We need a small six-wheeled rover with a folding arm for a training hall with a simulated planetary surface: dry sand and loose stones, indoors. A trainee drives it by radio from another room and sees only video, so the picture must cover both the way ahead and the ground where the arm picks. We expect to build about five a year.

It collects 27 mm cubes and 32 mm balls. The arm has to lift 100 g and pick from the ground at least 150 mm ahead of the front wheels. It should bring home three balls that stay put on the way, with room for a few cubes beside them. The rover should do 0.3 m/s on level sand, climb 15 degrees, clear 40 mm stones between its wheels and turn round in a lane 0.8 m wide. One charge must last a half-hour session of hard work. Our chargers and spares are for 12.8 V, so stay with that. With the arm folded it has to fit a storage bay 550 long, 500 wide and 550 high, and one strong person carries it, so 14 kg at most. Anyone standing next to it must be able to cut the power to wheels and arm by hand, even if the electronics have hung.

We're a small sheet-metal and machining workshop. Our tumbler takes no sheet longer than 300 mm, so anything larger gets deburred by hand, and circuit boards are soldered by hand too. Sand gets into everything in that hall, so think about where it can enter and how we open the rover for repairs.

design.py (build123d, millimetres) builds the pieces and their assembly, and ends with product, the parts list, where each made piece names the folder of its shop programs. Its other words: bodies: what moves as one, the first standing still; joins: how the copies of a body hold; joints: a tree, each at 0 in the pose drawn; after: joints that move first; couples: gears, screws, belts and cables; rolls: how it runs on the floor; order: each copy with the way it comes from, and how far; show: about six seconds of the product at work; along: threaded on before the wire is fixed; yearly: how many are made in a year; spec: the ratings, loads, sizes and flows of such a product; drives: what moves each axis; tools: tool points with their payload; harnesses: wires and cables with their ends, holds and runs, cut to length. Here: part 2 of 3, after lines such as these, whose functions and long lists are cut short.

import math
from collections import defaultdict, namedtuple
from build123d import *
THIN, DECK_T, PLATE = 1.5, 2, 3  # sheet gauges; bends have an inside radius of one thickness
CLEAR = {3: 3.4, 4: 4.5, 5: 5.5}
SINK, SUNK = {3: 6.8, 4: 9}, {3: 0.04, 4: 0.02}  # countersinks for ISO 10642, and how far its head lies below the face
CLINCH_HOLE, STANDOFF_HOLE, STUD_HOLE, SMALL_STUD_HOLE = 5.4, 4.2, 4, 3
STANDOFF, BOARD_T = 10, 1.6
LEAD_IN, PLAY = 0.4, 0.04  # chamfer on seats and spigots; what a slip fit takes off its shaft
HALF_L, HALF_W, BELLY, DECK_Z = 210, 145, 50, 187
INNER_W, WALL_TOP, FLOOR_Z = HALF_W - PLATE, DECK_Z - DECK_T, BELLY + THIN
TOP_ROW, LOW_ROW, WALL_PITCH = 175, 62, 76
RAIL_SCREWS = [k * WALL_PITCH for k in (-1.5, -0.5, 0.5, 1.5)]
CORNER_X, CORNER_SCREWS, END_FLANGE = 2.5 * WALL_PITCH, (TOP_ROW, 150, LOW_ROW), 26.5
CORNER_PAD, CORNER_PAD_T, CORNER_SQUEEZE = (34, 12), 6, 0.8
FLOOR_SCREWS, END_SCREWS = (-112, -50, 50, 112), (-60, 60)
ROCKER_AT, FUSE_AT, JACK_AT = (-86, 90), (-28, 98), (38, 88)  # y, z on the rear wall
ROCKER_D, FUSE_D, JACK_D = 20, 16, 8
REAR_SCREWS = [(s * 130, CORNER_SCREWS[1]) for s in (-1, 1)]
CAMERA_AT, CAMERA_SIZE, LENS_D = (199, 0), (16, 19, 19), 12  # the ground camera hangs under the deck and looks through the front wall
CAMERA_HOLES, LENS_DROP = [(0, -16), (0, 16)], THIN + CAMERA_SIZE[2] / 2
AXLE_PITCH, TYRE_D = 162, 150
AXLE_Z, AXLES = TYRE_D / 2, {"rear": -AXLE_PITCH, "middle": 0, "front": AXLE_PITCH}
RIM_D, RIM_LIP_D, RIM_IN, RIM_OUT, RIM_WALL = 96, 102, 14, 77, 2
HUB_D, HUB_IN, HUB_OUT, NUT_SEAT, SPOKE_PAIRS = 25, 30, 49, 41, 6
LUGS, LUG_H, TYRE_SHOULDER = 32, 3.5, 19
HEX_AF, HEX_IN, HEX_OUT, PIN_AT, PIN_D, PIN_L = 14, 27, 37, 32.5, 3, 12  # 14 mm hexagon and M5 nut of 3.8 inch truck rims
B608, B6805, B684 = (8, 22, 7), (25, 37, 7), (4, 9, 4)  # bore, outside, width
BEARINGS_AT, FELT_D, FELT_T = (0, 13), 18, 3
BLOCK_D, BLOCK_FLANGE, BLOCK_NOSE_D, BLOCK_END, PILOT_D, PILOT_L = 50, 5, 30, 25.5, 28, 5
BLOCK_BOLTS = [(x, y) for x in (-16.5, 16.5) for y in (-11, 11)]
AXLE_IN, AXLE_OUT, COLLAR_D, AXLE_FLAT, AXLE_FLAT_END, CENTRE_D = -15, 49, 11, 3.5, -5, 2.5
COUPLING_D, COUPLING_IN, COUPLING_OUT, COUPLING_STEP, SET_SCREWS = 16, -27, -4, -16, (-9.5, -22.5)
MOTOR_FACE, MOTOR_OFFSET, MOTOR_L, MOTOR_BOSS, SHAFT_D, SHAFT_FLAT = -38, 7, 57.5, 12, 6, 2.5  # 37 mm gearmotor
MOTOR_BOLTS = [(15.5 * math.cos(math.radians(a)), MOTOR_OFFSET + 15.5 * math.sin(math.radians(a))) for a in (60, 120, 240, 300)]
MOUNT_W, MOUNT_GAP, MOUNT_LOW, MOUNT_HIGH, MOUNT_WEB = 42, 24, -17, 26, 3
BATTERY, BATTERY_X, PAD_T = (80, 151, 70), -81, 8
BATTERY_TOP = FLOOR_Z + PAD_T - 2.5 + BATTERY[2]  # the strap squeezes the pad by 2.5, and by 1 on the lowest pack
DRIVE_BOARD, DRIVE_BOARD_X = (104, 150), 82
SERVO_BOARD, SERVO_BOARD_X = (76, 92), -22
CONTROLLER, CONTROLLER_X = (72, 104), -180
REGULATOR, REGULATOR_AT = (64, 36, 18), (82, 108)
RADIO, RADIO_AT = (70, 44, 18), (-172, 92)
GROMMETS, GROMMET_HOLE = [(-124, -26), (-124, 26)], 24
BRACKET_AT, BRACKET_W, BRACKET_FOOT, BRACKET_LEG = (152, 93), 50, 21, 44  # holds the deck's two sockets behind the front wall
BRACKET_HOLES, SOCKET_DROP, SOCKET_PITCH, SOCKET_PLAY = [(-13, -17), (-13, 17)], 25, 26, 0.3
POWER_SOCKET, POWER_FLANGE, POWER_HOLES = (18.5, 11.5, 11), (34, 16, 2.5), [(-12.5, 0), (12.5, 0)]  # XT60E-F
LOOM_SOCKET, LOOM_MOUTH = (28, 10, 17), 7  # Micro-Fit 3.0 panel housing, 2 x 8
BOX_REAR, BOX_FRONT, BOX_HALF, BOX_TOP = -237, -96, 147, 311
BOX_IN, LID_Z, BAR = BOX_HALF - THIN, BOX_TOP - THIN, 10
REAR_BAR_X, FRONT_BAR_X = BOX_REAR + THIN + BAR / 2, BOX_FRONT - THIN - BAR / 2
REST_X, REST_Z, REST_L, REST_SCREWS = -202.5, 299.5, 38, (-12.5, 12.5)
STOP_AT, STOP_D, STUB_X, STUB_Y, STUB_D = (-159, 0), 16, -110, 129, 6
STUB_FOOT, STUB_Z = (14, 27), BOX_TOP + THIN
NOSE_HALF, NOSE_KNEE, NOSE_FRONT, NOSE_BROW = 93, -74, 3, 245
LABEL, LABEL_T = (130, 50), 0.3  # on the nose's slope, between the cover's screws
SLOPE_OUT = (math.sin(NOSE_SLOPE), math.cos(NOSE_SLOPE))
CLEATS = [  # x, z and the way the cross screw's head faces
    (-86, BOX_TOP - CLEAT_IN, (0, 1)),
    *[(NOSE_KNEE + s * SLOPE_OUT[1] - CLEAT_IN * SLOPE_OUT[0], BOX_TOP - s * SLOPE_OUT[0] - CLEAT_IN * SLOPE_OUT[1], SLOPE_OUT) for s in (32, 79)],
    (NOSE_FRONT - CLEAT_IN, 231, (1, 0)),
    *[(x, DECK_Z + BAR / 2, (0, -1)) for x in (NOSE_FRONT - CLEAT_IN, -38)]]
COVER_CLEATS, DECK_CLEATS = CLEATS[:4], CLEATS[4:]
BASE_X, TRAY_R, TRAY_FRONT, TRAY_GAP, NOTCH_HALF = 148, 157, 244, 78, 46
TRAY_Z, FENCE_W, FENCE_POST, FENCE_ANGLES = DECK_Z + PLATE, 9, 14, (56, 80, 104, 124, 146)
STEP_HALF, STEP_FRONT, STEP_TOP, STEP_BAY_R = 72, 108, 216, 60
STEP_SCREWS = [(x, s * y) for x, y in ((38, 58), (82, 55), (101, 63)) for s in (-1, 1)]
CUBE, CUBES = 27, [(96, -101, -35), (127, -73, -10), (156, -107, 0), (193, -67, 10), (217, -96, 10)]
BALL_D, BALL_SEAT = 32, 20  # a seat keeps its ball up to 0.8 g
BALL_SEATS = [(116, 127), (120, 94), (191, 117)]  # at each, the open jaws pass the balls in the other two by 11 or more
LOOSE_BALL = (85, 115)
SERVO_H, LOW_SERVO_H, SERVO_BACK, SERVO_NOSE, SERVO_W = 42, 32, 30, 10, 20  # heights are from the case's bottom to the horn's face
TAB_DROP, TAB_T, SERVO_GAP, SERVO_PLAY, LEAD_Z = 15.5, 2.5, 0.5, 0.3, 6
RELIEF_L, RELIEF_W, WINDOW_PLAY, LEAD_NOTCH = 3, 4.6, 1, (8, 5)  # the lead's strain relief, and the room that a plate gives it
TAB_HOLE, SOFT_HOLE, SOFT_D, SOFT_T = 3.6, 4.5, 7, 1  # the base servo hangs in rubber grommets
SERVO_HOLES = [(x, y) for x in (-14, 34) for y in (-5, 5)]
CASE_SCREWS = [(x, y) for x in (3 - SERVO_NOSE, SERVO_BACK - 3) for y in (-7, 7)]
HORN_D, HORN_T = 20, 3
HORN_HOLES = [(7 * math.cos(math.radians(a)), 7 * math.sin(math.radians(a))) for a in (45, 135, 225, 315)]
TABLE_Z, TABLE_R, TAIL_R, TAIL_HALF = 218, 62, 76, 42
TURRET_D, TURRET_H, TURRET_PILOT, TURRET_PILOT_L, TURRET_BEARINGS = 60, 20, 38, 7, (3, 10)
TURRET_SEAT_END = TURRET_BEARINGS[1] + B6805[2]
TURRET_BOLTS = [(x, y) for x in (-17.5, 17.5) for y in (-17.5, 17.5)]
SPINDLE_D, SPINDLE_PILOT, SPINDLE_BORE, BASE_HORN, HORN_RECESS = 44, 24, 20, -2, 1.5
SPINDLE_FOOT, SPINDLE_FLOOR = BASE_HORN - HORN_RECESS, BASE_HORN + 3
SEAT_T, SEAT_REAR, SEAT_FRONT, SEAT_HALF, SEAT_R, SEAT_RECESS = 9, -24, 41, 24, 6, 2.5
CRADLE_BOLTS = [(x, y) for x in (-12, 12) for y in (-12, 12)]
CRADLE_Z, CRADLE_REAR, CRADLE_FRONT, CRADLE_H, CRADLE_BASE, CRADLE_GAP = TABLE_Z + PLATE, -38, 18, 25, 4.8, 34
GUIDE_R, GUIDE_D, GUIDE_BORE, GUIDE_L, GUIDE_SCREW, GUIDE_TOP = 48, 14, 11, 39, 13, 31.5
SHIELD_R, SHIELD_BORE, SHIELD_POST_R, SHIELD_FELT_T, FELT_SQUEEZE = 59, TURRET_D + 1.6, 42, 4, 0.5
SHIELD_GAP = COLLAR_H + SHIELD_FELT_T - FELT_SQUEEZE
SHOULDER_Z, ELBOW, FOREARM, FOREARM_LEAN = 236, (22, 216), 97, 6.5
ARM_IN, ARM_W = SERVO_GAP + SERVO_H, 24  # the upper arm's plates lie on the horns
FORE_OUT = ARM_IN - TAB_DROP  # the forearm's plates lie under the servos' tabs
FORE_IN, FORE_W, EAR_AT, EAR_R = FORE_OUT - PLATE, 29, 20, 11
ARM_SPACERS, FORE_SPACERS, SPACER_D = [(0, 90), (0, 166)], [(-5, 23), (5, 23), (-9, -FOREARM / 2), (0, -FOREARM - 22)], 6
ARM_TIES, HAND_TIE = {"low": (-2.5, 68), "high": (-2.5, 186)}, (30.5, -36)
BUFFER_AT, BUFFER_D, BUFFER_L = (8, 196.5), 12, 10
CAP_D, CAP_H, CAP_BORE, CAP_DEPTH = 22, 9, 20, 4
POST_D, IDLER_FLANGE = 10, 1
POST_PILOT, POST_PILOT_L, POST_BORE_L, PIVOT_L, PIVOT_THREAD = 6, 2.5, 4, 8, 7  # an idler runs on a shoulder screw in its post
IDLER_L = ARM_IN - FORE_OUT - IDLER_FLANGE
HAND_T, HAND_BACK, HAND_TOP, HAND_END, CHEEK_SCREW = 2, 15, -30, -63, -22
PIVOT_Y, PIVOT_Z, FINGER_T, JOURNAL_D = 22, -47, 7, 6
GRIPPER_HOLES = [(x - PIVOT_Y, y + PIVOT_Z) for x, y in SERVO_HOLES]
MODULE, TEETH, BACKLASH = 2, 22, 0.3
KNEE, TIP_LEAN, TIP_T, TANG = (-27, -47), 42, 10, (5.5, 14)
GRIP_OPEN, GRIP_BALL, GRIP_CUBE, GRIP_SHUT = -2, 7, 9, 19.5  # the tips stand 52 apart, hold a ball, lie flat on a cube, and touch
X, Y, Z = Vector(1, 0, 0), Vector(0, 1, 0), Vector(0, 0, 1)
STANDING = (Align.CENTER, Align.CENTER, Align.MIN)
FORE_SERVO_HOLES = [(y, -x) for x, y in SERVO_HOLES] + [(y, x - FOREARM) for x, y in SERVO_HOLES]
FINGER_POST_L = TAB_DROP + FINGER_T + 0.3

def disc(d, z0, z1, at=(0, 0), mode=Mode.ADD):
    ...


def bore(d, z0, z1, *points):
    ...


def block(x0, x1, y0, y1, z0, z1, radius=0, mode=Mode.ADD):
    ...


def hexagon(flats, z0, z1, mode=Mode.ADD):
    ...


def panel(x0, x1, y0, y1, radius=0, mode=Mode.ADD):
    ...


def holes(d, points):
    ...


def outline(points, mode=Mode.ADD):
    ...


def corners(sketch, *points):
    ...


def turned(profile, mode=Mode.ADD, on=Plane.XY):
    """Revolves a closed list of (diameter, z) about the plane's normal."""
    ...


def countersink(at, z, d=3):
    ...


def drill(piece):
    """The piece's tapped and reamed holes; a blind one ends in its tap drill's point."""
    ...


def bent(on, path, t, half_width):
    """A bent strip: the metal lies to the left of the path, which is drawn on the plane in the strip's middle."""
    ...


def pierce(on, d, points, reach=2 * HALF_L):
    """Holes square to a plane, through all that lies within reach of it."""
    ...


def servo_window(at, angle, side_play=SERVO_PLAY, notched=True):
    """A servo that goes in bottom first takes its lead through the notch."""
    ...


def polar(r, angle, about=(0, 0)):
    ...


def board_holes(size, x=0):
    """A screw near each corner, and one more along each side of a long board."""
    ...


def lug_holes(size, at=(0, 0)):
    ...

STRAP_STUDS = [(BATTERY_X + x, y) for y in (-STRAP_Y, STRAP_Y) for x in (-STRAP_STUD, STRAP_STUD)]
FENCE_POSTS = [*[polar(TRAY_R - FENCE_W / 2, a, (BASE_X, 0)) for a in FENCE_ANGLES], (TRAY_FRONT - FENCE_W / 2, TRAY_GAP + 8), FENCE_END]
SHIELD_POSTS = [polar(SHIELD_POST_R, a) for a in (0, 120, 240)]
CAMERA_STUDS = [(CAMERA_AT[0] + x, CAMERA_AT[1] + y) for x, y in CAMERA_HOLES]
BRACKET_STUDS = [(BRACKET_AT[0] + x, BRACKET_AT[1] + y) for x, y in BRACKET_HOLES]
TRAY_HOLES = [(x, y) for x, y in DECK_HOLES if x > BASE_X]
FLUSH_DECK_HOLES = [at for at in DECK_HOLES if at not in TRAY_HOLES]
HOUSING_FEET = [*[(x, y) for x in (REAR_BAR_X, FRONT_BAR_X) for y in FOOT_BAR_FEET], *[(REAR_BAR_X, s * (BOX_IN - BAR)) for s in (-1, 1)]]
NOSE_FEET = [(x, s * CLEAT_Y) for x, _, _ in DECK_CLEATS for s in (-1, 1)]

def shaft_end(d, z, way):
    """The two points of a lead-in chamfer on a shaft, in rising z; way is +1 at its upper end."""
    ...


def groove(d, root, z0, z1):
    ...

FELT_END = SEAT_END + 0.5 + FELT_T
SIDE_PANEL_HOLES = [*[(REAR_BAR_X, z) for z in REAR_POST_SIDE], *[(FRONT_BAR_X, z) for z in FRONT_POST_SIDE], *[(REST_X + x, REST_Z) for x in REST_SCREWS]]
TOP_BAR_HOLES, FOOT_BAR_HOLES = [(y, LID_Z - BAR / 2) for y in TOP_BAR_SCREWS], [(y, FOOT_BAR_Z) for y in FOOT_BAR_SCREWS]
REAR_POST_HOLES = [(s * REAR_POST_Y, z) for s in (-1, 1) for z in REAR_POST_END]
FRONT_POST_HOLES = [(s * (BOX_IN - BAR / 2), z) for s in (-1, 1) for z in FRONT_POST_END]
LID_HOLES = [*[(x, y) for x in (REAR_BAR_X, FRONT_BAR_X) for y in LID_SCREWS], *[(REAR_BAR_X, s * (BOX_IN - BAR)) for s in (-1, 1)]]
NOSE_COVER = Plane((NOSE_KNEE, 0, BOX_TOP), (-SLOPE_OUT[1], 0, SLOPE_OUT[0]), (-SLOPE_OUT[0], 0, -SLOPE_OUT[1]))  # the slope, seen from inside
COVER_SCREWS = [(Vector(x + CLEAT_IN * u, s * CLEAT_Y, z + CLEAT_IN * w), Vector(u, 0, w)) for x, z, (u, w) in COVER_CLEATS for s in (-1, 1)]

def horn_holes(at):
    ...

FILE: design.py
IDLER_OUTSIDE = [*shaft_end(POST_PILOT - PLAY, -POST_PILOT_L, -1), (POST_PILOT - PLAY, 0),
                 *shaft_end(POST_D, 0, -1), *shaft_end(POST_D, IDLER_L - 1, 1), (5.4, IDLER_L - 1), (5.4, IDLER_L)]


def make_idler_post():
    with BuildPart() as post:
        turned([(0, -POST_PILOT_L), *IDLER_OUTSIDE, (0, IDLER_L)])
        bore(B684[0], IDLER_L - POST_BORE_L, IDLER_L)
        bore(B684[0] - 0.2, IDLER_L - POST_BORE_L - 0.5, IDLER_L)
        drill("Idler post")
    return post.part


CAP_OUTSIDE = [(CAP_D, 0), (CAP_D, CAP_H - 1), (CAP_D - 2, CAP_H)]


def make_shoulder_cap():
    with BuildPart() as cap:
        turned([(0, 0), *CAP_OUTSIDE, (0, CAP_H)])
        bore(CAP_BORE, 0, CAP_DEPTH)
        bore(CLEAR[3], 0, CAP_H)
        countersink((0, 0), CAP_H)
    return cap.part


def make_hand_frame():
    out = ARM_IN + HAND_T
    with BuildPart() as frame:
        bent(Plane.XZ.offset(-(HAND_TOP + HAND_END) / 2), [(-out, 8), (-out, 0), (out, 0), (out, 8)], HAND_T, (HAND_TOP - HAND_END) / 2)
        with BuildSketch(Plane.YZ.offset(ARM_IN), Plane.YZ.offset(-out)) as cheek:
            panel(HAND_END, 0, HAND_BACK - EAR_R, HAND_BACK + EAR_R)
            fillet(corners(cheek, (HAND_END, HAND_BACK + EAR_R)), 8)
            with Locations((0, HAND_BACK)):
                Circle(EAR_R)
        extrude(amount=HAND_T)
        with BuildSketch():
            Rectangle(4 * out, 4 * out)
            servo_window((-PIVOT_Y, PIVOT_Z), 0)
            holes(CLEAR[3], [(PIVOT_Y, PIVOT_Z), *GRIPPER_HOLES])
            with Locations(HAND_TIE), GridLocations(6.5, 0, 2, 1):
                RectangleRounded(2.5, 5, 0.8, mode=Mode.SUBTRACT)  # for a cable tie
        extrude(amount=2 * HAND_BACK, mode=Mode.INTERSECT)
        pierce(Plane.YZ.offset(-out), CLEAR[3], horn_holes((0, HAND_BACK)), HAND_T)
        drill("Hand frame")
    return frame.part


FINGER_POST_OUTSIDE = [*shaft_end(POST_D, 0, -1), *shaft_end(POST_D, TAB_DROP - 0.1, 1), (JOURNAL_D - 0.1, TAB_DROP - 0.1), *shaft_end(JOURNAL_D - 0.1, FINGER_POST_L, 1)]


def make_finger_post():
    with BuildPart() as post:
        turned([(0, 0), *FINGER_POST_OUTSIDE, (0, FINGER_POST_L)])
        drill("Finger post")
    return post.part


def gear_tooth():
    """One involute tooth on +x, pressure angle 20 degrees."""
    pitch_r = MODULE * TEETH / 2
    base_r, root_r, tip_r = pitch_r * math.cos(math.radians(20)), pitch_r - 1.25 * MODULE, pitch_r + MODULE
    roll = lambda r: math.tan(math.acos(base_r / r)) - math.acos(base_r / r)
    half = lambda r: math.degrees((math.pi * MODULE / 2 - BACKLASH) / (2 * pitch_r) + roll(pitch_r) - roll(r))
    radii = (base_r, pitch_r, tip_r)
    with BuildSketch() as tooth:
        with BuildLine():
            upper, lower = (ThreePointArc(*[polar(r, s * half(r)) for r in radii]) for s in (1, -1))
            Line(upper @ 1, lower @ 1)
            Polyline(upper @ 0, polar(root_r - 1, half(base_r)), polar(root_r - 1, -half(base_r)), lower @ 0)
        make_face()
    return tooth.sketch


TIP = Location(KNEE, TIP_LEAN) * Pos(0, -7)  # where the rubber tip sits on a finger


def finger_outline(phase):
    """Hub, gear sector and a cranked limb that ends in a tang; +x points to the other finger."""
    root_r, reach = MODULE * (TEETH / 2 - 1.25), math.hypot(*KNEE)
    tooth = gear_tooth()
    with BuildSketch() as face:
        Circle(root_r)
        outline([(0, 0), polar(3 * root_r, -56), polar(3 * root_r, 32)], Mode.INTERSECT)
        with PolarLocations(0, 5, (phase - 3) * 360 / TEETH, 5 * 360 / TEETH):
            add(tooth)
        Circle(EAR_R)
        with Locations((KNEE[0] / 2, KNEE[1] / 2)):
            SlotCenterToCenter(reach, 12, rotation=math.degrees(math.atan2(KNEE[1], KNEE[0])))
        with Locations(TIP):
            Rectangle(10, 7, align=(Align.CENTER, Align.MIN))
            Rectangle(*TANG, align=(Align.CENTER, Align.MAX))
    return face.sketch


def make_drive_finger():
    face = finger_outline(0)
    with BuildPart() as finger:
        extrude(face, FINGER_T)
        bore(CLEAR[3], 0, FINGER_T, *horn_holes((0, 0)))
    return finger.part


def make_idle_finger():
    face = finger_outline(0.5)
    with BuildPart() as finger:
        extrude(face, FINGER_T)
        bore(JOURNAL_D + 0.2, 0, FINGER_T)
    return finger.part


def make_fingertip():
    """A rubber shoe whose serrated end face stands upright on a cube."""
    toe = Vector(-1.2, -29.7)
    heel = Vector(6.5, toe.Y + (6.5 - toe.X) / math.tan(math.radians(TIP_LEAN + GRIP_CUBE)))
    inward = Z.cross((heel - toe).normalized())
    teeth = [heel + (toe - heel) * (k / 6) + inward * (0.8 * (k % 2)) for k in range(7)]
    with BuildPart() as tip:
        with BuildSketch() as face:
            outline([(-6.5, -0.1), (6.5, -0.1), *[(p.X, p.Y) for p in teeth], (-6.5, -24)])
            fillet(corners(face, (-6.5, -0.1), (6.5, -0.1), (-6.5, -24)), 2)
            panel(-TANG[0] / 2, TANG[0] / 2, -TANG[1] - 0.2, 0, mode=Mode.SUBTRACT)
        extrude(amount=TIP_T)
    return tip.part


# ---------------------------------------------------------------- boards
def bare_board(size):
    with BuildPart() as board:
        with BuildSketch():
            Rectangle(*size)
            holes(3.2, board_holes(size))
        extrude(amount=BOARD_T)
    return board.part


def make_drive_board():
    return bare_board(DRIVE_BOARD)


def make_servo_board():
    return bare_board(SERVO_BOARD)


def make_controller():
    return bare_board(CONTROLLER)


# ---------------------------------------------------------------- bought parts
def make_rim():
    bore_d = RIM_D - 2 * RIM_WALL
    with BuildPart() as rim:
        with BuildSketch(Plane.XY.offset(HUB_IN)):
            with PolarLocations(0, SPOKE_PAIRS):
                for s in (-1, 1):
                    outline([(10, s * 0.8), (10, s * 3.2), (RIM_D / 2, s * 8.7), (RIM_D / 2, s * 6.3)])
        extrude(amount=RIM_OUT - HUB_IN)
        turned([(0, 35), (bore_d + 1, 43), (bore_d + 1, 54), (0, 45)], Mode.INTERSECT)  # the spokes are dished
        turned([(bore_d, RIM_IN), (RIM_LIP_D, RIM_IN), (RIM_LIP_D, RIM_IN + 2), (RIM_D, RIM_IN + 2), (RIM_D, RIM_OUT - 2), (RIM_LIP_D, RIM_OUT - 2),
                (RIM_LIP_D, RIM_OUT - 0.5), (RIM_LIP_D - 1, RIM_OUT), (RIM_D, RIM_OUT), (bore_d, RIM_OUT - 3)])
        turned([(0, HUB_IN), (HUB_D, HUB_IN), (HUB_D, HUB_OUT - 1), (HUB_D - 2, HUB_OUT), (0, HUB_OUT)])
        hexagon(HEX_AF + 0.1, HUB_IN, HEX_OUT, Mode.SUBTRACT)
        bore(CLEAR[5], HUB_IN, HUB_OUT)
        bore(15, NUT_SEAT, HUB_OUT)
    return rim.part


def tyre_section(grow):
    """The carcass's outside across the tread, grown or shrunk by that much."""
    crown, inner, outer = TYRE_D / 2 - LUG_H + grow, RIM_IN + 2 - grow, RIM_OUT - 2 + grow
    with BuildSketch(Plane.XZ) as section:
        panel(RIM_D / 2, crown, inner, outer)
        fillet(corners(section, (crown, inner), (crown, outer)), TYRE_SHOULDER + grow)
    return section.sketch


def make_tyre():
    mid = (RIM_IN + RIM_OUT) / 2
    outer, under, carcass, hollow = (tyre_section(grow) for grow in (LUG_H - 0.3, -1.2, 0, -2.5))
    crown_lug = [(0, 0.6), (-7.5, 0.6), (0, 12), (7.5, 11)]
    shoulder_lug = [(0.5, 13), (-7.5, 14), (-1.5, 24), (1, 35), (7.5, 35), (6, 23)]  # runs down the wall
    lugs = []
    for s, stagger in ((-1, 0), (1, 180 / LUGS)):  # the two halves of a chevron
        for shape, lead in ((crown_lug, -7), (shoulder_lug, 0)):
            with BuildPart() as lug:
                with BuildSketch(Plane.YZ.offset(62)):
                    outline([(u, mid + s * v) for u, v in shape])
                extrude(amount=TYRE_D / 2)
                extrude(outer, 10, both=True, mode=Mode.INTERSECT)
                extrude(under, 10, both=True, mode=Mode.SUBTRACT)
            lugs.append(lug.part.rotate(Axis.Z, stagger + lead))
    with BuildPart() as tyre:
        revolve(carcass, Axis.Z)
        revolve(hollow, Axis.Z, mode=Mode.SUBTRACT)
        with PolarLocations(0, LUGS, 2):
            add(lugs)
    return tyre.part


def make_tyre_insert():
    section = tyre_section(-2.6)
    with BuildPart() as foam:
        revolve(section, Axis.Z)
    return foam.part


MOTOR_TAGS, ENCODER_L = [(-5, MOTOR_OFFSET + 13), (5, MOTOR_OFFSET + 13)], 10


def make_gearmotor(encoder=False):
    with BuildPart() as motor:
        disc(37, -26.5, 0, (0, MOTOR_OFFSET))
        disc(34.5, -MOTOR_L, -26.5, (0, MOTOR_OFFSET))
        disc(MOTOR_BOSS - PLAY, 0, 6)
        disc(20 if encoder else 10, -MOTOR_L - (ENCODER_L if encoder else 3), -MOTOR_L, (0, MOTOR_OFFSET))
        for x, y in MOTOR_TAGS:
            block(x - 1.4, x + 1.4, y - 0.25, y + 0.25, -MOTOR_L - 4, -MOTOR_L)
        bore(SHAFT_D, -8, 6)
        bore(3, -6, 0, *MOTOR_BOLTS, (-15.5, MOTOR_OFFSET), (15.5, MOTOR_OFFSET))
    return motor.part


def make_motor_shaft():
    with BuildPart() as shaft:
        turned([(0, -8), (SHAFT_D - PLAY, -8), *shaft_end(SHAFT_D - PLAY, 22, 1), (0, 22)])
        block(-3, 3, SHAFT_FLAT, 4, 7, 22, mode=Mode.SUBTRACT)
    return shaft.part


def make_servo(height=SERVO_H, tab_hole=TAB_HOLE):
    """The origin is the middle of the horn's face."""
    with BuildPart() as case:
        block(-SERVO_NOSE, SERVO_BACK, -SERVO_W / 2, SERVO_W / 2, -height, -6, 2)
        block(-SERVO_NOSE - 7, SERVO_BACK + 7, -9, 9, -TAB_DROP, TAB_T - TAB_DROP, 1.5)
        disc(13, -6, -4.5)
        bore(4, -7.2, -6, *CASE_SCREWS)
        for at in CASE_SCREWS:
            disc(3.2, -7.2, -6.1, at)
        block(SERVO_BACK, SERVO_BACK + RELIEF_L, -RELIEF_W / 2, RELIEF_W / 2, LEAD_Z - height - 1.5, LEAD_Z - height + 1.5)
        bore(tab_hole, -TAB_DROP, 0, *SERVO_HOLES)
        bore(6, -14, 0)
    return case.part


def make_horn():  # in one with the splined shaft that its centre screw holds it on
    with BuildPart() as horn:
        turned([(0, -14), (6 - PLAY, -14), (6 - PLAY, -4.3), (9, -4.3), (9, -HORN_T), (HORN_D, -HORN_T), (HORN_D, 0), (0, 0)])
        bore(3, -6, 0, (0, 0), *HORN_HOLES)
    return horn.part


def make_servo_grommet():  # in one with the brass eyelet that the screw is tightened on
    with BuildPart() as grommet:
        turned([(3.1, -SOFT_T), (SOFT_D, -SOFT_T), *groove(SOFT_D, SOFT_HOLE, 0, TAB_T), (SOFT_D, TAB_T + SOFT_T), (3.1, TAB_T + SOFT_T)])
    return grommet.part


def make_shoulder_screw():
    shoulder, tip = B684[0] - 0.01, -PIVOT_L - PIVOT_THREAD
    with BuildPart() as screw:
        turned([(0, tip), *shaft_end(3, tip, -1), (3, -PIVOT_L), *shaft_end(shoulder, -PIVOT_L, -1), (shoulder, 0), (7, 0), *shaft_end(7, 3, 1), (0, 3)])
        hexagon(2, 1.2, 3, Mode.SUBTRACT)
    return screw.part


def race_d(size):
    return size[0] + 0.32 * (size[1] - size[0])


def make_inner_ring(size):
    with BuildPart() as ring:
        turned([(race_d(size), 0), (race_d(size), size[2]), (size[0] + 0.5, size[2]), (size[0], size[2] - 0.25), (size[0], 0.25), (size[0] + 0.5, 0)])
    return ring.part


def make_outer_ring(size, flange=0):
    with BuildPart() as ring:
        disc(size[1], 0, size[2])
        chamfer(ring.edges().filter_by(GeomType.CIRCLE), 0.3)
        if flange:
            disc(size[1] + 1.3, 0, flange)
        bore(race_d(size) + 0.1, 0, size[2])
    return ring.part


def make_circlip(outside, inside, t, gap):
    with BuildPart() as clip:
        with BuildSketch():
            Circle(outside / 2)
            holes(inside, [(0, 0)])
            panel(0, outside, -gap / 2, gap / 2, mode=Mode.SUBTRACT)
        extrude(amount=t)
    return clip.part


def make_screw(standard, d, length):
    shank = [(0, -length), (d - 0.7, -length), (d, 0.35 - length)]
    with BuildPart() as screw:
        if standard == "ISO7380":
            top, key = 0.55 * d, {3: 2, 4: 2.5}[d]
            with BuildSketch(Plane.XZ):
                with BuildLine():
                    rim = Polyline((0.4 * d, top), (0, top), *[(w / 2, z) for w, z in shank], (d / 2, 0), (0.95 * d, 0), (0.95 * d, 0.08 * d))
                    RadiusArc(rim @ 1, rim @ 0, -1.2 * d)
                make_face()
            revolve(axis=Axis.Z)
        elif standard == "ISO4762":
            top, key, head = d, {3: 2.5, 4: 3}[d], 1.5 * d + 1
            turned([*shank, (d, 0), (head, 0), (head, top - 0.3), (head - 0.6, top), (0, top)])
        elif standard == "ISO10642":
            top, key = 0, {3: 2, 4: 2.5}[d]
            turned([*shank, (d, -0.62 * d), (2.24 * d, 0), (0, 0)])
        else:
            top, key = 0, 2
            turned([*shank, (d, 0), (0, 0)])
        hexagon(key, top - 0.4 * d, top, Mode.SUBTRACT)
    return screw.part


def make_nut(d, flats, high, collar=0, flange=0):
    with BuildPart() as nut:
        hexagon(flats, 0, high)
        if collar:
            disc(flats - 0.5, high, high + collar)
        if flange:
            disc(flange, 0, 1)
        bore(d, 0, high + collar)
    return nut.part


def make_clinch_nut():
    with BuildPart() as nut:
        turned([(4, -0.9), (CLINCH_HOLE, -0.9), (CLINCH_HOLE, 0), (7.9, 0), (7.9, 2), (4, 2)])
    return nut.part


def make_sleeve(outside, inside, length):
    """Standoffs, washers and the rubber buffer."""
    with BuildPart() as sleeve:
        disc(outside, 0, length)
        bore(inside, 0, length)
    return sleeve.part


def make_pin(d, length):
    with BuildPart() as pin:
        disc(d, 0, length)
        chamfer(pin.edges().sort_by(Axis.Z)[-1], 0.3)
    return pin.part


def make_battery():
    with BuildPart() as pack:
        Box(*BATTERY, align=STANDING)
        fillet(pack.edges(), 3)
    return pack.part


def make_cased_unit(size, fins=0):
    """Regulator or radio: a box with a lug at each end."""
    with BuildPart() as unit:
        block(-size[0] / 2, size[0] / 2, -size[1] / 2, size[1] / 2, 0, size[2], 2)
        block(-size[0] / 2 - 13, size[0] / 2 + 13, -7, 7, 0, 2, 3)
        bore(CLEAR[4], 0, 2, *lug_holes(size))
        if fins:
            with Locations((0, 0, size[2])), GridLocations(0, 4, 1, fins):
                Box(size[0], 2, 10, mode=Mode.SUBTRACT)
    return unit.part


def tags(z, width=4.8):
    for x in (-3.5, 3.5):
        block(x - 0.4, x + 0.4, -width / 2, width / 2, z - 6, z)


def make_main_switch():
    with BuildPart() as switch:
        turned([(0, -15), (ROCKER_D - 1, -15), (ROCKER_D, -7), (ROCKER_D + 1, -THIN), (ROCKER_D, -THIN), (ROCKER_D, 0), (23, 0), (23, 1.5), (21, 2.5), (0, 2.5)])
        with Locations(Location((0, 0, 1), (10, 0, 0))):
            Cylinder(8, 6)
        tags(-15)
    return switch.part


def make_fuse_holder():
    with BuildPart() as holder:
        turned([(0, -36), (13, -36), (13, -10), (FUSE_D, -10), (FUSE_D, 0), (24, 0), (24, 2), (16, 2), (15, 7), (0, 7)])
        block(-0.6, 0.6, -8, 8, 5.5, 7, mode=Mode.SUBTRACT)
        tags(-36, 6.3)
    return holder.part


def make_charge_socket():
    with BuildPart() as jack:
        turned([(0, -13), (6.5, -13), (6.5, -8), (JACK_D, -8), (JACK_D, 0), (10, 0), (10, 2), (5.6, 2), (5.6, -7), (2, -7), (2, 1), (0, 1)])
    return jack.part


def make_stop_button():
    with BuildPart() as button:
        turned([(0, -22), (14, -22), (14, -10), (STOP_D, -10), (STOP_D, 0), (19, 0), (19, 2), (12, 2), (12, 4), (18, 4), (18, 8), (0, 8)])
        fillet(button.edges().sort_by(Axis.Z)[-1], 3)
        tags(-22)
    return button.part


def make_stub(lens=False):
    """Aerial or camera: a flat head on a swivel, with a hollow stud for its lead."""
    with BuildPart() as stub:
        with Locations(Location((0, 0, 25), (0, 8, 0))):
            Box(9, 18, 24)
        fillet(stub.edges(), 2.5)
        if lens:
            with Locations(Location((6, 0, 26), (0, 98, 0))):
                Cylinder(5, 6)
        turned([(0, -8), (STUB_D, -8), (STUB_D, 0), (12, 0), (12, 2), (7, 3), (7, 15), (0, 15)])
        with Locations(Location((0, 0, 8), (90, 0, 0))):
            Cylinder(4, 10)
    return stub.part


def make_ground_camera():
    """Stands on its foot plate and looks along +x."""
    with BuildPart() as camera:
        block(-CAMERA_SIZE[0] / 2, CAMERA_SIZE[0] / 2, CAMERA_HOLES[0][1] - 5, CAMERA_HOLES[1][1] + 5, 0, THIN, 3)
        with Locations((0, 0, LENS_DROP)):
            Box(*CAMERA_SIZE)
        turned([(0, 0), (LENS_D, 0), *shaft_end(LENS_D, 13, 1), (0, 13)], on=Plane((0, 0, LENS_DROP), Y, X))
        bore(CLEAR[3], 0, THIN, *CAMERA_HOLES)
    return camera.part


def make_power_socket():
    (long, wide, deep), (flange_l, flange_w, flange_t) = POWER_SOCKET, POWER_FLANGE
    with BuildPart() as body:
        block(-long / 2, long / 2, -wide / 2, wide / 2, -deep, 0, 1.5)
        block(-flange_l / 2, flange_l / 2, -flange_w / 2, flange_w / 2, 0, flange_t, 4)
        block(-8, 8, -4.3, 4.3, flange_t - 8, flange_t, mode=Mode.SUBTRACT)
        block(-6.7, 6.7, -3, 3, flange_t - 8, flange_t, 1)
        bore(3.2, 0, flange_t, *POWER_HOLES)
    return body.part


def make_loom_socket():
    """Snaps into its window from behind; an ear and a barb at each end hold it."""
    long, wide, deep = LOOM_SOCKET
    with BuildPart() as body:
        block(-long / 2, long / 2, -wide / 2, wide / 2, LOOM_MOUTH - deep, LOOM_MOUTH, 1)
        block(-long / 2 - 2.5, long / 2 + 2.5, -2, 2, -DECK_T - 2, -DECK_T)
        with BuildSketch(Plane.XZ):
            outline([(-long / 2 - 0.7, 0), (long / 2 + 0.7, 0), (long / 2, 4), (-long / 2, 4)])
        extrude(amount=2, both=True)
        block(-12.6, 12.6, -3.6, 3.6, LOOM_MOUTH - 6, LOOM_MOUTH, mode=Mode.SUBTRACT)
    return body.part


def make_grommet():
    with BuildPart() as grommet:
        turned([(19, -2), (29, -2), *groove(29, GROMMET_HOLE, 0, DECK_T), (29, DECK_T + 2), (19, DECK_T + 2)])
    return grommet.part


def make_tie_mount():
    with BuildPart() as mount:
        block(-9.5, 9.5, -9.5, 9.5, 0, 1.5, 2)
        block(-4.5, 4.5, -3, 3, 1.5, 4.5)
        block(-2.2, 2.2, -3, 3, 1.5, 3.2, mode=Mode.SUBTRACT)
    return mount.part


def make_warning_label():
    with BuildPart() as label:
        with BuildSketch():
            RectangleRounded(*LABEL, 4)
        extrude(amount=LABEL_T)
    return label.part


def make_sample_cube():
    with BuildPart() as cube:
        Box(CUBE, CUBE, CUBE, align=STANDING)
        chamfer(cube.edges(), 0.6)
    return cube.part


def make_sample_ball():
    with BuildPart() as ball:
        Sphere(BALL_D / 2)
    return ball.part


# ---------------------------------------------------------------- where each copy lies, and the order of assembly
PLACES, BODIES, JOINS, SCREWS = defaultdict(list), defaultdict(list, chassis=[]), [], {}
HEADS = {"Button": "ISO7380", "Cap": "ISO4762", "Countersunk": "ISO10642", "Set": "ISO4026"}
WORLD, FLIP, UPRIGHT = Location(), Rot(180, 0, 0), Rot(90, 0, 0)  # UPRIGHT stands a plate up, its +z to the right
SIDES = {"right": (-1, WORLD), "left": (1, Rot(0, 0, 180))}
BASE = Pos(BASE_X, 0, 0)
UPPER = Pos(BASE_X, 0, SHOULDER_Z) * UPRIGHT
FORE = UPPER * Pos(*ELBOW) * Rot(0, 0, FOREARM_LEAN)
WRIST = FORE * Pos(0, -FOREARM) * Rot(0, 0, -FOREARM_LEAN)
HAND = Plane(WRIST.position - HAND_BACK * X, Y, X).location
REAR_WALL = Plane((-HALF_L, 0, 0), Y, X).location
LOOM_PORT, POWER_PORT = (Plane((BRACKET_AT[0], BRACKET_AT[1] + s * SOCKET_PITCH / 2, WALL_TOP - SOCKET_DROP), Z, X).location for s in (-1, 1))


def point(frame, *at):
    return (frame * Pos(*at)).position


def way(frame, direction=Z):
    return point(frame, *direction) - frame.position


def put(piece, place, body="chassis"):
    PLACES[piece].append(place)
    BODIES[body].append(f"{piece}-{len(PLACES[piece])}")
    return BODIES[body][-1]


def step(copies, side=Z, travel=40):
    return {"put": [copies] if isinstance(copies, str) else list(copies), "from": side, "travel": travel}


def group(name, steps, side, travel):
    return [{"group": name, "steps": steps}, step("@" + name, side, travel)]


def join(how, base, *copies):
    JOINS.extend([copy, base, how] for copy in copies)
    return copies


def row(piece, frame, points, z, out=1, body="chassis"):
    """Copies on the frame's plane z, each facing along the frame's +z (out = 1) or -z."""
    return [put(piece, frame * Pos(x, y, z) * (WORLD if out > 0 else FLIP), body) for x, y in points]


def screws(head, d, length, frame, points, z, out=1, body="chassis"):
    piece = f"{head} screw M{d}x{length}"
    SCREWS[piece] = (HEADS[head], d, length)
    return step(row(piece, frame, points, z, out, body), way(frame) * out, length + 2)


def pressed(piece, sheet, frame, points, z, out=1, body="chassis"):
    """Clinch nuts go in from their own side, studs and standoffs from the sheet's far face."""
    return step(join("press", sheet, *row(piece, frame, points, z, out, body)), way(frame) * (out if piece == "Clinch nut" else -out), 16)


def bearing(name, place, seat, shaft_body, seat_body="chassis"):
    rings = put(f"{name} outer", place, seat_body), put(f"{name} inner", place, shaft_body)
    join("press", seat, rings[0])
    return rings


TIES = {}


def tie_mount(name, on, at, out, along, bundle=4, body="chassis", travel=10):
    mount = put("Tie mount", Plane(at, along, out).location, body)
    TIES[name] = {"tie": mount, "at": Vector(at) + out * (4.8 + bundle / 2), "along": along}
    return step(join("glue", on, mount), out, travel)


WHEELS = {}


def wheel_drive(wheel, frame, wall):
    """Axle unit from outside, motor unit from inside, four screws through all three; then the steps that fit its wheel."""
    out, at = way(frame), lambda z: frame * Pos(0, 0, z)
    housing, axle = put("Bearing block", frame), put("Axle", frame, wheel)
    inner, outer = (bearing("Wheel bearing", at(z), housing, wheel) for z in BEARINGS_AT)
    join("press", axle, inner[1], outer[1])
    hub, pin = put("Hex hub", frame, wheel), put("Cross pin", frame * Pos(0, PIN_L / 2, PIN_AT) * UPRIGHT, wheel)
    join("press", axle, pin)
    set_screw = lambda z, flat: screws("Set", 4, 5, at(z) * Rot(-90, 0, 0), [(0, 0)], flat + 5, body=wheel)
    axle_unit = [
        step(housing), step(join("glue", housing, put("Felt ring", at(FELT_END - FELT_T))), -out), step(outer, -out),
        step(put("Bearing spacer", at(B608[2])), -out), step(put("Bearing sleeve", at(B608[2]), wheel), -out),
        step(inner, -out), step(join("snap", housing, put("Bore circlip", at(-1))), -out),
        step(axle, out, 70),  # the inboard inner ring stands on a tube in the press
        step(join("snap", axle, put("Axle circlip", at(-0.85), wheel)), -out), step(hub, out), step(pin),
        step(put("Coupling", frame, wheel), -out), set_screw(SET_SCREWS[0], AXLE_FLAT)]
    kind = "Encoder gearmotor" if "middle" in wheel else "Gearmotor"
    motor = put(kind, at(MOTOR_FACE)), put(f"{kind} shaft", at(MOTOR_FACE), wheel)
    motor_unit = [step(put("Motor mount", frame)), step(motor, -out), screws("Cap", 3, 6, frame, MOTOR_BOLTS, MOTOR_FACE + MOUNT_WEB)]
    tread = frame if out.Y < 0 else at(RIM_IN + RIM_OUT) * Rot(0, 180, 0)  # the chevrons point the same way on both sides
    tyre = put("Tyre", tread, wheel)
    WHEELS[wheel] = {"frame": frame, "motor": motor, "tyre": tyre, "steps": [
        step([put("Rim", frame, wheel), tyre, put("Tyre insert", frame, wheel)], out, 80), step(put("Wheel nut", at(NUT_SEAT), wheel), out)]}
    return [*group(f"{wheel} axle", axle_unit, out, 40), *group(f"{wheel} motor", motor_unit, -out, 40),
            screws("Cap", 4, 16, frame, BLOCK_BOLTS, BLOCK_FLANGE), set_screw(SET_SCREWS[1], SHAFT_FLAT)]


END_ROW = [(y, LOW_ROW) for y in END_SCREWS]


def end_wall(piece, end):
    """It slides in between the side walls, and so comes off with the deck in place."""
    frame, corner = (WORLD if end < 0 else Rot(0, 0, 180)) * REAR_WALL, [(end * CORNER_X, z) for z in CORNER_SCREWS]
    wall = put(piece, frame)
    parts = [step(wall), *[pressed("Clinch nut", wall, UPRIGHT, corner, s * (INNER_W - THIN), -s) for s in (-1, 1)]]
    if end < 0:
        parts += [pressed("Clinch nut", wall, frame, REAR_SCREWS, THIN), screws("Button", 4, 6, frame, REAR_SCREWS, 0, -1),
                  step(join("snap", wall, *row("Main switch", frame, [ROCKER_AT], 0, -1)), -X),
                  step(row("Fuse holder", frame, [FUSE_AT], 0, -1) + row("Charge socket", frame, [JACK_AT], 0, -1), -X, 50),
                  step(row("Panel nut", frame, [FUSE_AT], THIN) + row("Socket nut", frame, [JACK_AT], THIN), X, 50)]
    return [*group(piece.lower(), parts, end * X, 60), screws("Button", 4, 6, frame, END_ROW, 0, -1),
            *[screws("Countersunk", 4, 8, UPRIGHT, corner, s * (HALF_W - SUNK[4]), s) for s in (-1, 1)]]

def build_chassis():
    floor = put("Floor", Pos(0, 0, BELLY))
    regulator_studs, board_posts = lug_holes(REGULATOR, REGULATOR_AT), board_holes(DRIVE_BOARD, DRIVE_BOARD_X)
    low_row = [(x, LOW_ROW) for x in FLOOR_SCREWS]
    steps = [step(floor), pressed("Stud", floor, WORLD, STRAP_STUDS + regulator_studs, BELLY), pressed("Board standoff", floor, WORLD, board_posts, BELLY)]
    for _, turn in SIDES.values():
        steps += [pressed("Clinch nut", floor, turn * UPRIGHT, low_row, INNER_W - THIN, -1), pressed("Clinch nut", floor, turn * REAR_WALL, END_ROW, 2 * THIN)]
    either_way_up = Pos(0, 0, FLOOR_Z), Pos(0, 0, FLOOR_Z + CORNER_PAD_T) * FLIP
    steps.append(step(join("glue", floor, *[put("Corner pad", turn * place) for _, turn in SIDES.values() for place in either_way_up])))
    for side, (s, turn) in SIDES.items():
        frame = turn * UPRIGHT
        wall = put("Side wall", frame * Pos(0, 0, INNER_W))
        parts = [step(wall)]
        for axle, x in AXLES.items():
            parts += wheel_drive(f"{side} {axle} wheel", Pos(x, 0, AXLE_Z) * frame * Pos(0, 0, HALF_W), wall)
        parts += [step(put("Deck rail", turn * Pos(0, -INNER_W, WALL_TOP) * Rot(0, 180, 0)), -s * Y),
                  screws("Countersunk", 4, 8, frame, [(x, TOP_ROW) for x in RAIL_SCREWS], HALF_W - SUNK[4]),
                  *[tie_mount(f"{side} wall {k}", wall, (x, s * INNER_W, 125), -s * Y, X, 6) for k, x in enumerate((-100, -10))]]
        steps += [*group(f"{side} side", parts, s * Y, 150),
                  screws("Countersunk", 4, 8, frame, low_row, HALF_W - SUNK[4])]
    steps += end_wall("Rear wall", -1)
    battery = put("Battery", Pos(BATTERY_X, 0, BATTERY_TOP - BATTERY[2]))
    strap = put("Battery strap", Pos(BATTERY_X, 0, BATTERY_TOP + THIN) * FLIP)
    return steps + [
        step(join("glue", floor, put("Battery pad", Pos(BATTERY_X, 0, FLOOR_Z))), Z, 140), step(battery, Z, 140), step(strap, Z, 140),
        step(row("Lock nut M4", WORLD, STRAP_STUDS, FLOOR_Z + THIN), Z, 8),
        *[tie_mount(f"{name} {k}", strap, (BATTERY_X + x, y, BATTERY_TOP + THIN), Z, X, bundle)
          for name, y, bundle in (("supply", 0, 9), ("panel", -48, 5)) for k, x in enumerate((24, -24))],
        {"put": [put("Regulator", Pos(*REGULATOR_AT, FLOOR_Z))], "path": [30 * Z, -30 * Y, 120 * Z]},
        step(row("Lock nut M4", WORLD, regulator_studs, FLOOR_Z + 2), Z, 10),
        *[{"put": tie_mount(name, "Side wall-2", (x, INNER_W, z), -Y, along, bundle)["put"], "path": [-25 * Y, 100 * Z]} for name, x, z, along, bundle in
          (("servo supply 0", 34, 108, Z, 9), ("servo supply 1", 140, 136, X, 9), ("wall loom 0", 70, 113, X, 6), ("wall loom 1", 140, 113, X, 6))],
        step(put("Drive board", Pos(DRIVE_BOARD_X, 0, BELLY + STANDOFF)), Z, 140), screws("Button", 3, 6, WORLD, board_posts, BELLY + STANDOFF + BOARD_T)]


SERVOS = {}


def servo(name, kind, place, horn_turn, fixed, moving):
    SERVOS[name] = {"place": place, "by": [put(kind, place, fixed), put(f"{kind} horn", place * Rot(0, 0, horn_turn), moving)]}
    return SERVOS[name]["by"]


def build_turret():
    """Bearings and spindle above the tray, the servo under the deck, and the turntable with its cradle on top."""
    foot, table = BASE * Pos(0, 0, TRAY_Z), "turntable"
    turret, spindle = put("Turret", foot), put("Spindle", foot, table)
    lower, upper = (bearing("Turret bearing", foot * Pos(0, 0, z), turret, table) for z in TURRET_BEARINGS)
    join("press", spindle, lower[1], upper[1])
    unit = [step(turret), step(lower), step(upper), step(join("snap", turret, put("Turret circlip", foot * Pos(0, 0, TURRET_SEAT_END)))), step(spindle),
            step(join("snap", spindle, put("Shaft circlip", foot * Pos(0, 0, TURRET_BEARINGS[0] - 1.2), table)), -Z)]
    horn, shield = foot * Pos(0, 0, BASE_HORN), put("Sand shield", foot * Pos(0, 0, SHIELD_GAP), table)
    drive = servo("base", "Base servo", horn, 0, "chassis", table)
    soft_mounted = [step(drive), step(join("snap", drive[0], *row("Servo grommet", horn, SERVO_HOLES, -TAB_DROP)))]
    shielded = [step(shield), pressed("Small stud", shield, foot, SHIELD_POSTS, SHIELD_GAP, body=table),
                step(join("glue", shield, put("Shield felt", foot * Pos(0, 0, SHIELD_GAP - SHIELD_FELT_T), table)), -Z),
                step(row("Shield spacer", foot, SHIELD_POSTS, SHIELD_GAP + THIN, body=table)), step(put("Turntable", BASE * Pos(0, 0, TABLE_Z), table)),
                screws("Countersunk", 3, 10, BASE, SHIELD_POSTS, CRADLE_Z - SUNK[3], body=table)]
    steps = [
        *group("turret", unit, Z, 40), step(put("Servo seat", BASE * Pos(0, 0, WALL_TOP - SEAT_T)), -Z),
        screws("Cap", 4, 20, BASE, TURRET_BOLTS, WALL_TOP - SEAT_T, -1), *group("base servo", soft_mounted, -Z, 40),
        screws("Cap", 3, 6, foot, HORN_HOLES, SPINDLE_FLOOR, body=table),  # the horn first: it sets the servo on the spindle's axis
        screws("Button", 3, 10, horn, SERVO_HOLES, -TAB_DROP - SOFT_T, -1),
        *group("turntable", shielded, Z, 60), step(put("Cradle", BASE * Pos(0, 0, CRADLE_Z), table)),
        screws("Countersunk", 3, 14, BASE, CRADLE_BOLTS, CRADLE_Z + CRADLE_BASE - SUNK[3], body=table)]
    for name, place in (("shoulder right", UPPER * Rot(0, 0, 180)), ("shoulder left", UPPER * Rot(0, 180, 0))):
        place *= Pos(0, 0, ARM_IN)
        steps += [step(servo(name, "Servo", place, 0, table, "upper arm")), screws("Button", 3, 8, place, SERVO_HOLES, TAB_T - TAB_DROP, body=table)]
    return steps + [step(put("Cable guide", BASE * Pos(-GUIDE_R, 0, CRADLE_Z), table), Z, 90),
                    screws("Button", 3, 6, BASE, [(-GUIDE_R, -GUIDE_SCREW), (-GUIDE_R, GUIDE_SCREW)], CRADLE_Z + 3, body=table)]


def build_hand():
    frame, horn_z = put("Hand frame", HAND, "hand"), HAND_T + TAB_DROP
    drive, idle = HAND * Pos(-PIVOT_Y, PIVOT_Z, horn_z), HAND * Pos(PIVOT_Y, PIVOT_Z, horn_z + FINGER_T) * Rot(0, 180, 0)
    post_at = [(PIVOT_Y, PIVOT_Z)]
    steps = [
        step(frame), screws("Button", 3, 5, WRIST, [(0, CHEEK_SCREW)], ARM_IN + HAND_T, 1, "hand"),
        step(bearing("Idler bearing", WRIST * FLIP * Pos(0, 0, ARM_IN - IDLER_FLANGE), frame, "forearm", "hand"), -Y, 20),
        step(servo("gripper", "Gripper servo", drive, 0, "hand", "drive finger"), X), screws("Button", 3, 10, drive, SERVO_HOLES, TAB_T - TAB_DROP, body="hand"),
        step(row("Lock nut M3", drive, SERVO_HOLES, -horn_z, -1, "hand"), -X, 20),
        step(row("Finger post", HAND, post_at, HAND_T, body="hand"), X), screws("Button", 3, 8, HAND, post_at, 0, -1, "hand")]
    for piece, place in (("Drive finger", drive), ("Idle finger", idle)):
        finger = put(piece, place, piece.lower())
        steps += [step(finger, X), step(join("glue", finger, put("Fingertip", place * TIP * Pos(0, 0, (FINGER_T - TIP_T) / 2), piece.lower())), X)]
    return steps + [screws("Button", 3, 10, drive, HORN_HOLES, FINGER_T, body="drive finger"),
                    screws("Button", 3, 12, drive, [(0, 0)], FINGER_T, body="drive finger"),
                    step(row("Washer", HAND, post_at, HAND_T + FINGER_POST_L, body="hand"), X),
                    screws("Button", 3, 6, HAND, post_at, HAND_T + FINGER_POST_L + 0.8, body="hand")]


def build_forearm():
    body, posts = "forearm", [(0, 0), (0, -FOREARM)]
    steps = [
        step(put("Forearm left", FORE * Pos(0, 0, -FORE_OUT), body)), step(row("Idler post", FORE, posts, -FORE_OUT, -1, body), Y),
        step(row("Washer", FORE, posts, -FORE_IN, 1, body), -Y), screws("Button", 3, 6, FORE, posts, 0.8 - FORE_IN, 1, body),
        step(row("Short spacer", FORE, FORE_SPACERS, -FORE_IN, 1, body), -Y),
        screws("Button", 3, 10, FORE, FORE_SPACERS, -FORE_OUT, -1, body), step(put("Forearm right", FORE * Pos(0, 0, FORE_IN), body), -Y),
        screws("Button", 3, 10, FORE, FORE_SPACERS, FORE_OUT, 1, body),
        step(servo("elbow", "Servo", FORE * Pos(0, 0, ARM_IN) * Rot(0, 0, -90), -FOREARM_LEAN, body, "upper arm"), -Y),
        step(servo("wrist", "Wrist servo", FORE * Pos(0, -FOREARM, ARM_IN) * Rot(0, 0, 90), -FOREARM_LEAN, body, "hand"), -Y),
        screws("Button", 3, 6, FORE, FORE_SERVO_HOLES, FORE_OUT + TAB_T, 1, body)]
    return steps + [*group("hand", build_hand(), -Z, 60), screws("Button", 3, 5, WRIST, HORN_HOLES, ARM_IN + HAND_T, 1, "hand"),
                    screws("Button", 3, 6, WRIST, [(0, 0)], ARM_IN + HAND_T, 1, "hand"), *idler_screw(WRIST)]


def idler_screw(frame):
    """A shim under the head keeps it off the bearing's outer ring."""
    face = IDLER_FLANGE - ARM_IN - B684[2]
    return [step(row("Shim", frame, [(0, 0)], face, -1, "forearm"), Y), step(row("Shoulder screw", frame, [(0, 0)], face - 0.5, -1, "forearm"), Y, 20)]


def build_arm():
    body, outside = "upper arm", ARM_IN + PLATE
    right, left = put("Upper arm right", UPPER * Pos(0, 0, ARM_IN), body), put("Upper arm left", UPPER * Pos(0, 0, -outside), body)
    idler = bearing("Idler bearing", FORE * FLIP * Pos(0, 0, ARM_IN - IDLER_FLANGE), left, "forearm", body)
    mounts = [tie_mount(name, left, point(UPPER, *at, -ARM_IN), -Y, Z, 5, body) for name, at in ARM_TIES.items()]
    steps = [
        step(right, -Y), screws("Cap", 3, 6, UPPER, HORN_HOLES, outside, 1, body),
        step(row("Long spacer", UPPER, ARM_SPACERS, -ARM_IN, 1, body) + row("Folding buffer", UPPER, [BUFFER_AT], ARM_IN, -1, body), Y),
        screws("Button", 3, 10, UPPER, ARM_SPACERS, outside, 1, body), screws("Button", 3, 8, UPPER, [BUFFER_AT], outside, 1, body),
        *group("forearm", build_forearm(), X, 120), screws("Button", 3, 6, UPPER * Pos(*ELBOW), HORN_HOLES, outside, 1, body),
        screws("Button", 3, 8, UPPER, [ELBOW], outside, 1, body),
        *group("left plate", [step(left), step(idler, -Y), *mounts], Y, 40), screws("Cap", 3, 6, UPPER, HORN_HOLES, -outside, -1, body),
        screws("Button", 3, 10, UPPER, ARM_SPACERS, -outside, -1, body), *idler_screw(FORE)]
    for s in (1, -1):
        steps += [step(row("Shoulder cap", UPPER, [(0, 0)], s * outside, s, body), -s * Y),
                  screws("Countersunk", 3, 16, UPPER, [(0, 0)], s * (outside + CAP_H - SUNK[3]), s, body)]
    return steps


def build_housing():
    rear, front = (Plane((x, 0, 0), Y, X).location for x in (BOX_REAR, BOX_FRONT - THIN))
    bars, turns = [(REAR_BAR_X, 0), (FRONT_BAR_X, 0)], [turn for _, turn in SIDES.values()]
    at_walls = lambda piece, x, z: [put(piece, Pos(x, 0, z) * turn * Pos(0, -BOX_IN, 0)) for turn in turns]
    steps = [
        step(at_walls("Rear post", REAR_BAR_X, DECK_Z) + row("Foot bar", WORLD, bars, DECK_Z)), screws("Button", 3, 8, WORLD, HOUSING_FEET, WALL_TOP, -1),
        step(put("Rear panel", rear), -X), screws("Button", 3, 8, rear, FOOT_BAR_HOLES + REAR_POST_HOLES, 0, -1),
        step(row("Top bar", WORLD, bars[:1], LID_Z)), screws("Button", 3, 8, rear, TOP_BAR_HOLES, 0, -1),
        step(put("Front panel", front), Z, 140), screws("Button", 3, 8, front, FOOT_BAR_HOLES, THIN),
        step(row("Top bar", WORLD, bars[1:], LID_Z)), screws("Button", 3, 8, front, TOP_BAR_HOLES, THIN),
        *[fit for post, spots in zip(at_walls("Front post", FRONT_BAR_X, DECK_Z), (FRONT_POST_HOLES[:2], FRONT_POST_HOLES[2:]))
          for fit in (step(post, Z, 140), screws("Button", 3, 8, front, spots, THIN))],
        tie_mount("stop", "Rear panel-1", (BOX_REAR + THIN, -34, 262), X, -Z, 3),
        *[tie_mount(name, "Front panel-1", (BOX_FRONT - THIN, y, 262), -X, -Z, 3) for name, y in (("camera", 88), ("aerial", 112))]]
    for s, rest in zip((1, -1), at_walls("Lid rest", REST_X, REST_Z)):
        steps += [step(put("Side panel", UPRIGHT * Pos(0, 0, BOX_IN if s > 0 else -BOX_HALF)), -s * Y), step(rest),
                  screws("Button", 3, 8, UPRIGHT, SIDE_PANEL_HOLES, s * BOX_HALF, s)]
    cover, out = put("Nose cover", NOSE_COVER.location), Vector(SLOPE_OUT[0], 0, SLOPE_OUT[1])
    label = put("Warning label", Plane(((NOSE_KNEE + NOSE_FRONT) / 2, 0, (NOSE_BROW + BOX_TOP) / 2), Y, out).location)
    nose = [step(cover), step(join("glue", cover, label), out)]
    cleats = lambda s, which: [put("Nose cleat", Plane((x, s * (NOSE_HALF - THIN), z), (u, 0, w), -s * Y).location) for x, z, (u, w) in which]
    nose += [step(cleats(s, COVER_CLEATS), s * Y) for s in (-1, 1)]
    nose += [screws("Button", 3, 8, Plane(at, z_dir=out).location, [(0, 0)], 0) for at, out in COVER_SCREWS]
    for s in (1, -1):
        nose += [step(put("Nose side", UPRIGHT * Pos(0, 0, NOSE_HALF - THIN if s > 0 else -NOSE_HALF)), -s * Y), step(cleats(-s, DECK_CLEATS), -Z),
                 screws("Button", 3, 8, UPRIGHT, [(x, z) for x, z, _ in CLEATS], s * NOSE_HALF, s)]
    return steps + [*group("nose", nose, Z, 140), screws("Button", 3, 8, WORLD, NOSE_FEET, WALL_TOP, -1)]


def build_deck():
    """All that stands on the deck or hangs under it is built and wired on the bench."""
    deck, tray = put("Deck", Pos(0, 0, WALL_TOP)), put("Tray", Pos(0, 0, DECK_Z))
    above, below, radio_studs = board_holes(CONTROLLER, CONTROLLER_X), board_holes(SERVO_BOARD, SERVO_BOARD_X), lug_holes(RADIO, RADIO_AT)
    fence_posts, fence_z = [(x, s * y) for s in (-1, 1) for x, y in FENCE_POSTS], DECK_Z + FENCE_POST
    fenced = [step(tray), pressed("Fence post", tray, WORLD, fence_posts, DECK_Z),
              step([put("Fence rail", Pos(0, 0, fence_z)), put("Fence rail", Pos(0, 0, fence_z + PLATE) * FLIP)]),
              screws("Button", 3, 8, WORLD, fence_posts, fence_z + PLATE)]
    return [
        step(deck), pressed("Board standoff", deck, WORLD, above, WALL_TOP), pressed("Board standoff", deck, WORLD, below, DECK_Z, -1),
        pressed("Stud", deck, WORLD, radio_studs, WALL_TOP), pressed("Small stud", deck, WORLD, CAMERA_STUDS + BRACKET_STUDS, DECK_Z, -1),
        step(join("snap", deck, *row("Grommet", WORLD, GROMMETS, WALL_TOP))),
        *build_housing(), *group("tray", fenced, Z, 140), step(join("glue", deck, put("Slot collar", Pos(0, 0, DECK_Z)))),
        step(row("Step spacer", WORLD, STEP_SCREWS, TRAY_Z)), screws("Button", 3, 12, WORLD, STEP_SCREWS, WALL_TOP, -1),
        step(put("Step cover", Pos(0, 0, STEP_TOP) * FLIP), (X + 4 * Z).normalized(), 140), screws("Button", 3, 8, WORLD, STEP_SCREWS, STEP_TOP),
        *build_turret(), *build_arm(),
        step(put("Radio", Pos(*RADIO_AT, DECK_Z)), Z, 140), step(row("Lock nut M4", WORLD, radio_studs, DECK_Z + 2)),
        step(put("Controller", Pos(CONTROLLER_X, 0, WALL_TOP + STANDOFF)), Z, 140), screws("Button", 3, 6, WORLD, above, WALL_TOP + STANDOFF + BOARD_T),
        step(put("Servo board", Pos(SERVO_BOARD_X, 0, DECK_Z - STANDOFF) * FLIP), -Z), screws("Button", 3, 6, WORLD, below, DECK_Z - STANDOFF - BOARD_T, -1),
        step(row("Ground camera", WORLD, [CAMERA_AT], WALL_TOP, -1), -Z), step(row("Lock nut M3", WORLD, CAMERA_STUDS, WALL_TOP - THIN, -1), -Z, 10),
        step(row("Socket bracket", WORLD, [BRACKET_AT], WALL_TOP, -1), -Z), step(row("Lock nut M3", WORLD, BRACKET_STUDS, WALL_TOP - DECK_T, -1), -Z, 10),
        step(join("snap", "Socket bracket-1", put("Loom socket", LOOM_PORT)), -X, 15), step(put("Power socket", POWER_PORT), X),
        screws("Button", 3, 10, POWER_PORT, POWER_HOLES, -DECK_T, -1), step(row("Lock nut M3", POWER_PORT, POWER_HOLES, POWER_FLANGE[2]), X, 15),
        *[tie_mount(name, deck, (x, y, WALL_TOP), -Z, along, bundle) for name, x, y, along, bundle in (
            ("base lead 0", 196, -70, -Y, 4), ("base lead 1", 76, -88, -X, 4),
            ("video 0", 180, 63, -X, 4), ("video 1", 116, 63, -X, 4), ("video 2", 20, 63, -X, 4), ("video 3", -70, 58, -X, 4),
            ("loom 0", -70, 86, X, 6), ("loom 1", 60, 84, X, 6), ("servo feed", 60, 106, X, 9))],
        tie_mount("video 4", deck, (-119, 72, DECK_Z), Z, Y, travel=140),
        tie_mount("arm", deck, (46, 0, WALL_TOP), -Z, X, 7),
        # the foam plug goes on last, over the arm's leads
        step(join("glue", "Cable guide-1", put("Foam plug", BASE * Pos(-GUIDE_R, 0, CRADLE_Z + 3), "turntable")), (Z - X).normalized())]


def build_lid():
    stubs = [(STUB_X, -STUB_Y), (STUB_X, STUB_Y)]
    lid = put("Lid", Pos(0, 0, LID_Z))
    return [step(lid), step([put("Stub foot", Pos(*at, BOX_TOP) * turn) for at, (_, turn) in zip(stubs, SIDES.values())]),
            step([put("Stop button", Pos(*STOP_AT, BOX_TOP)), put("Camera", Pos(*stubs[0], STUB_Z)), put("Aerial", Pos(*stubs[1], STUB_Z))]),
            step(row("Panel nut", WORLD, [STOP_AT], LID_Z, -1) + row("Stub nut", WORLD, stubs, LID_Z, -1), -Z),
            *[tie_mount(f"lid {k}", lid, (-130, y, LID_Z), -Z, Y) for k, y in enumerate((-70, 55))]]


def lay_samples():
    ball_z = TRAY_Z + math.sqrt(BALL_D ** 2 - BALL_SEAT ** 2) / 2
    cubes = [put("Sample cube", Pos(x, y, TRAY_Z) * Rot(0, 0, turn)) for x, y, turn in CUBES]
    balls = [put("Green ball", Pos(*LOOSE_BALL, TRAY_Z + BALL_D / 2)),
             *[put(piece, Pos(*at, ball_z)) for piece, at in zip(("Blue ball", "Green ball"), BALL_SEATS)]]
    return step(join("rests", "Tray-1", *cubes, *balls))


ORDER = [
    *build_chassis(), *group("deck", build_deck(), Z, 80),
    screws("Countersunk", 3, 6, WORLD, FLUSH_DECK_HOLES, DECK_Z - SUNK[3]), screws("Button", 3, 10, WORLD, TRAY_HOLES, TRAY_Z), *end_wall("Front wall", 1),
    *group("lid", build_lid(), Z, 60), screws("Button", 3, 8, WORLD, LID_HOLES, BOX_TOP),
    *[fit for wheel in WHEELS.values() for fit in wheel["steps"]], lay_samples()]
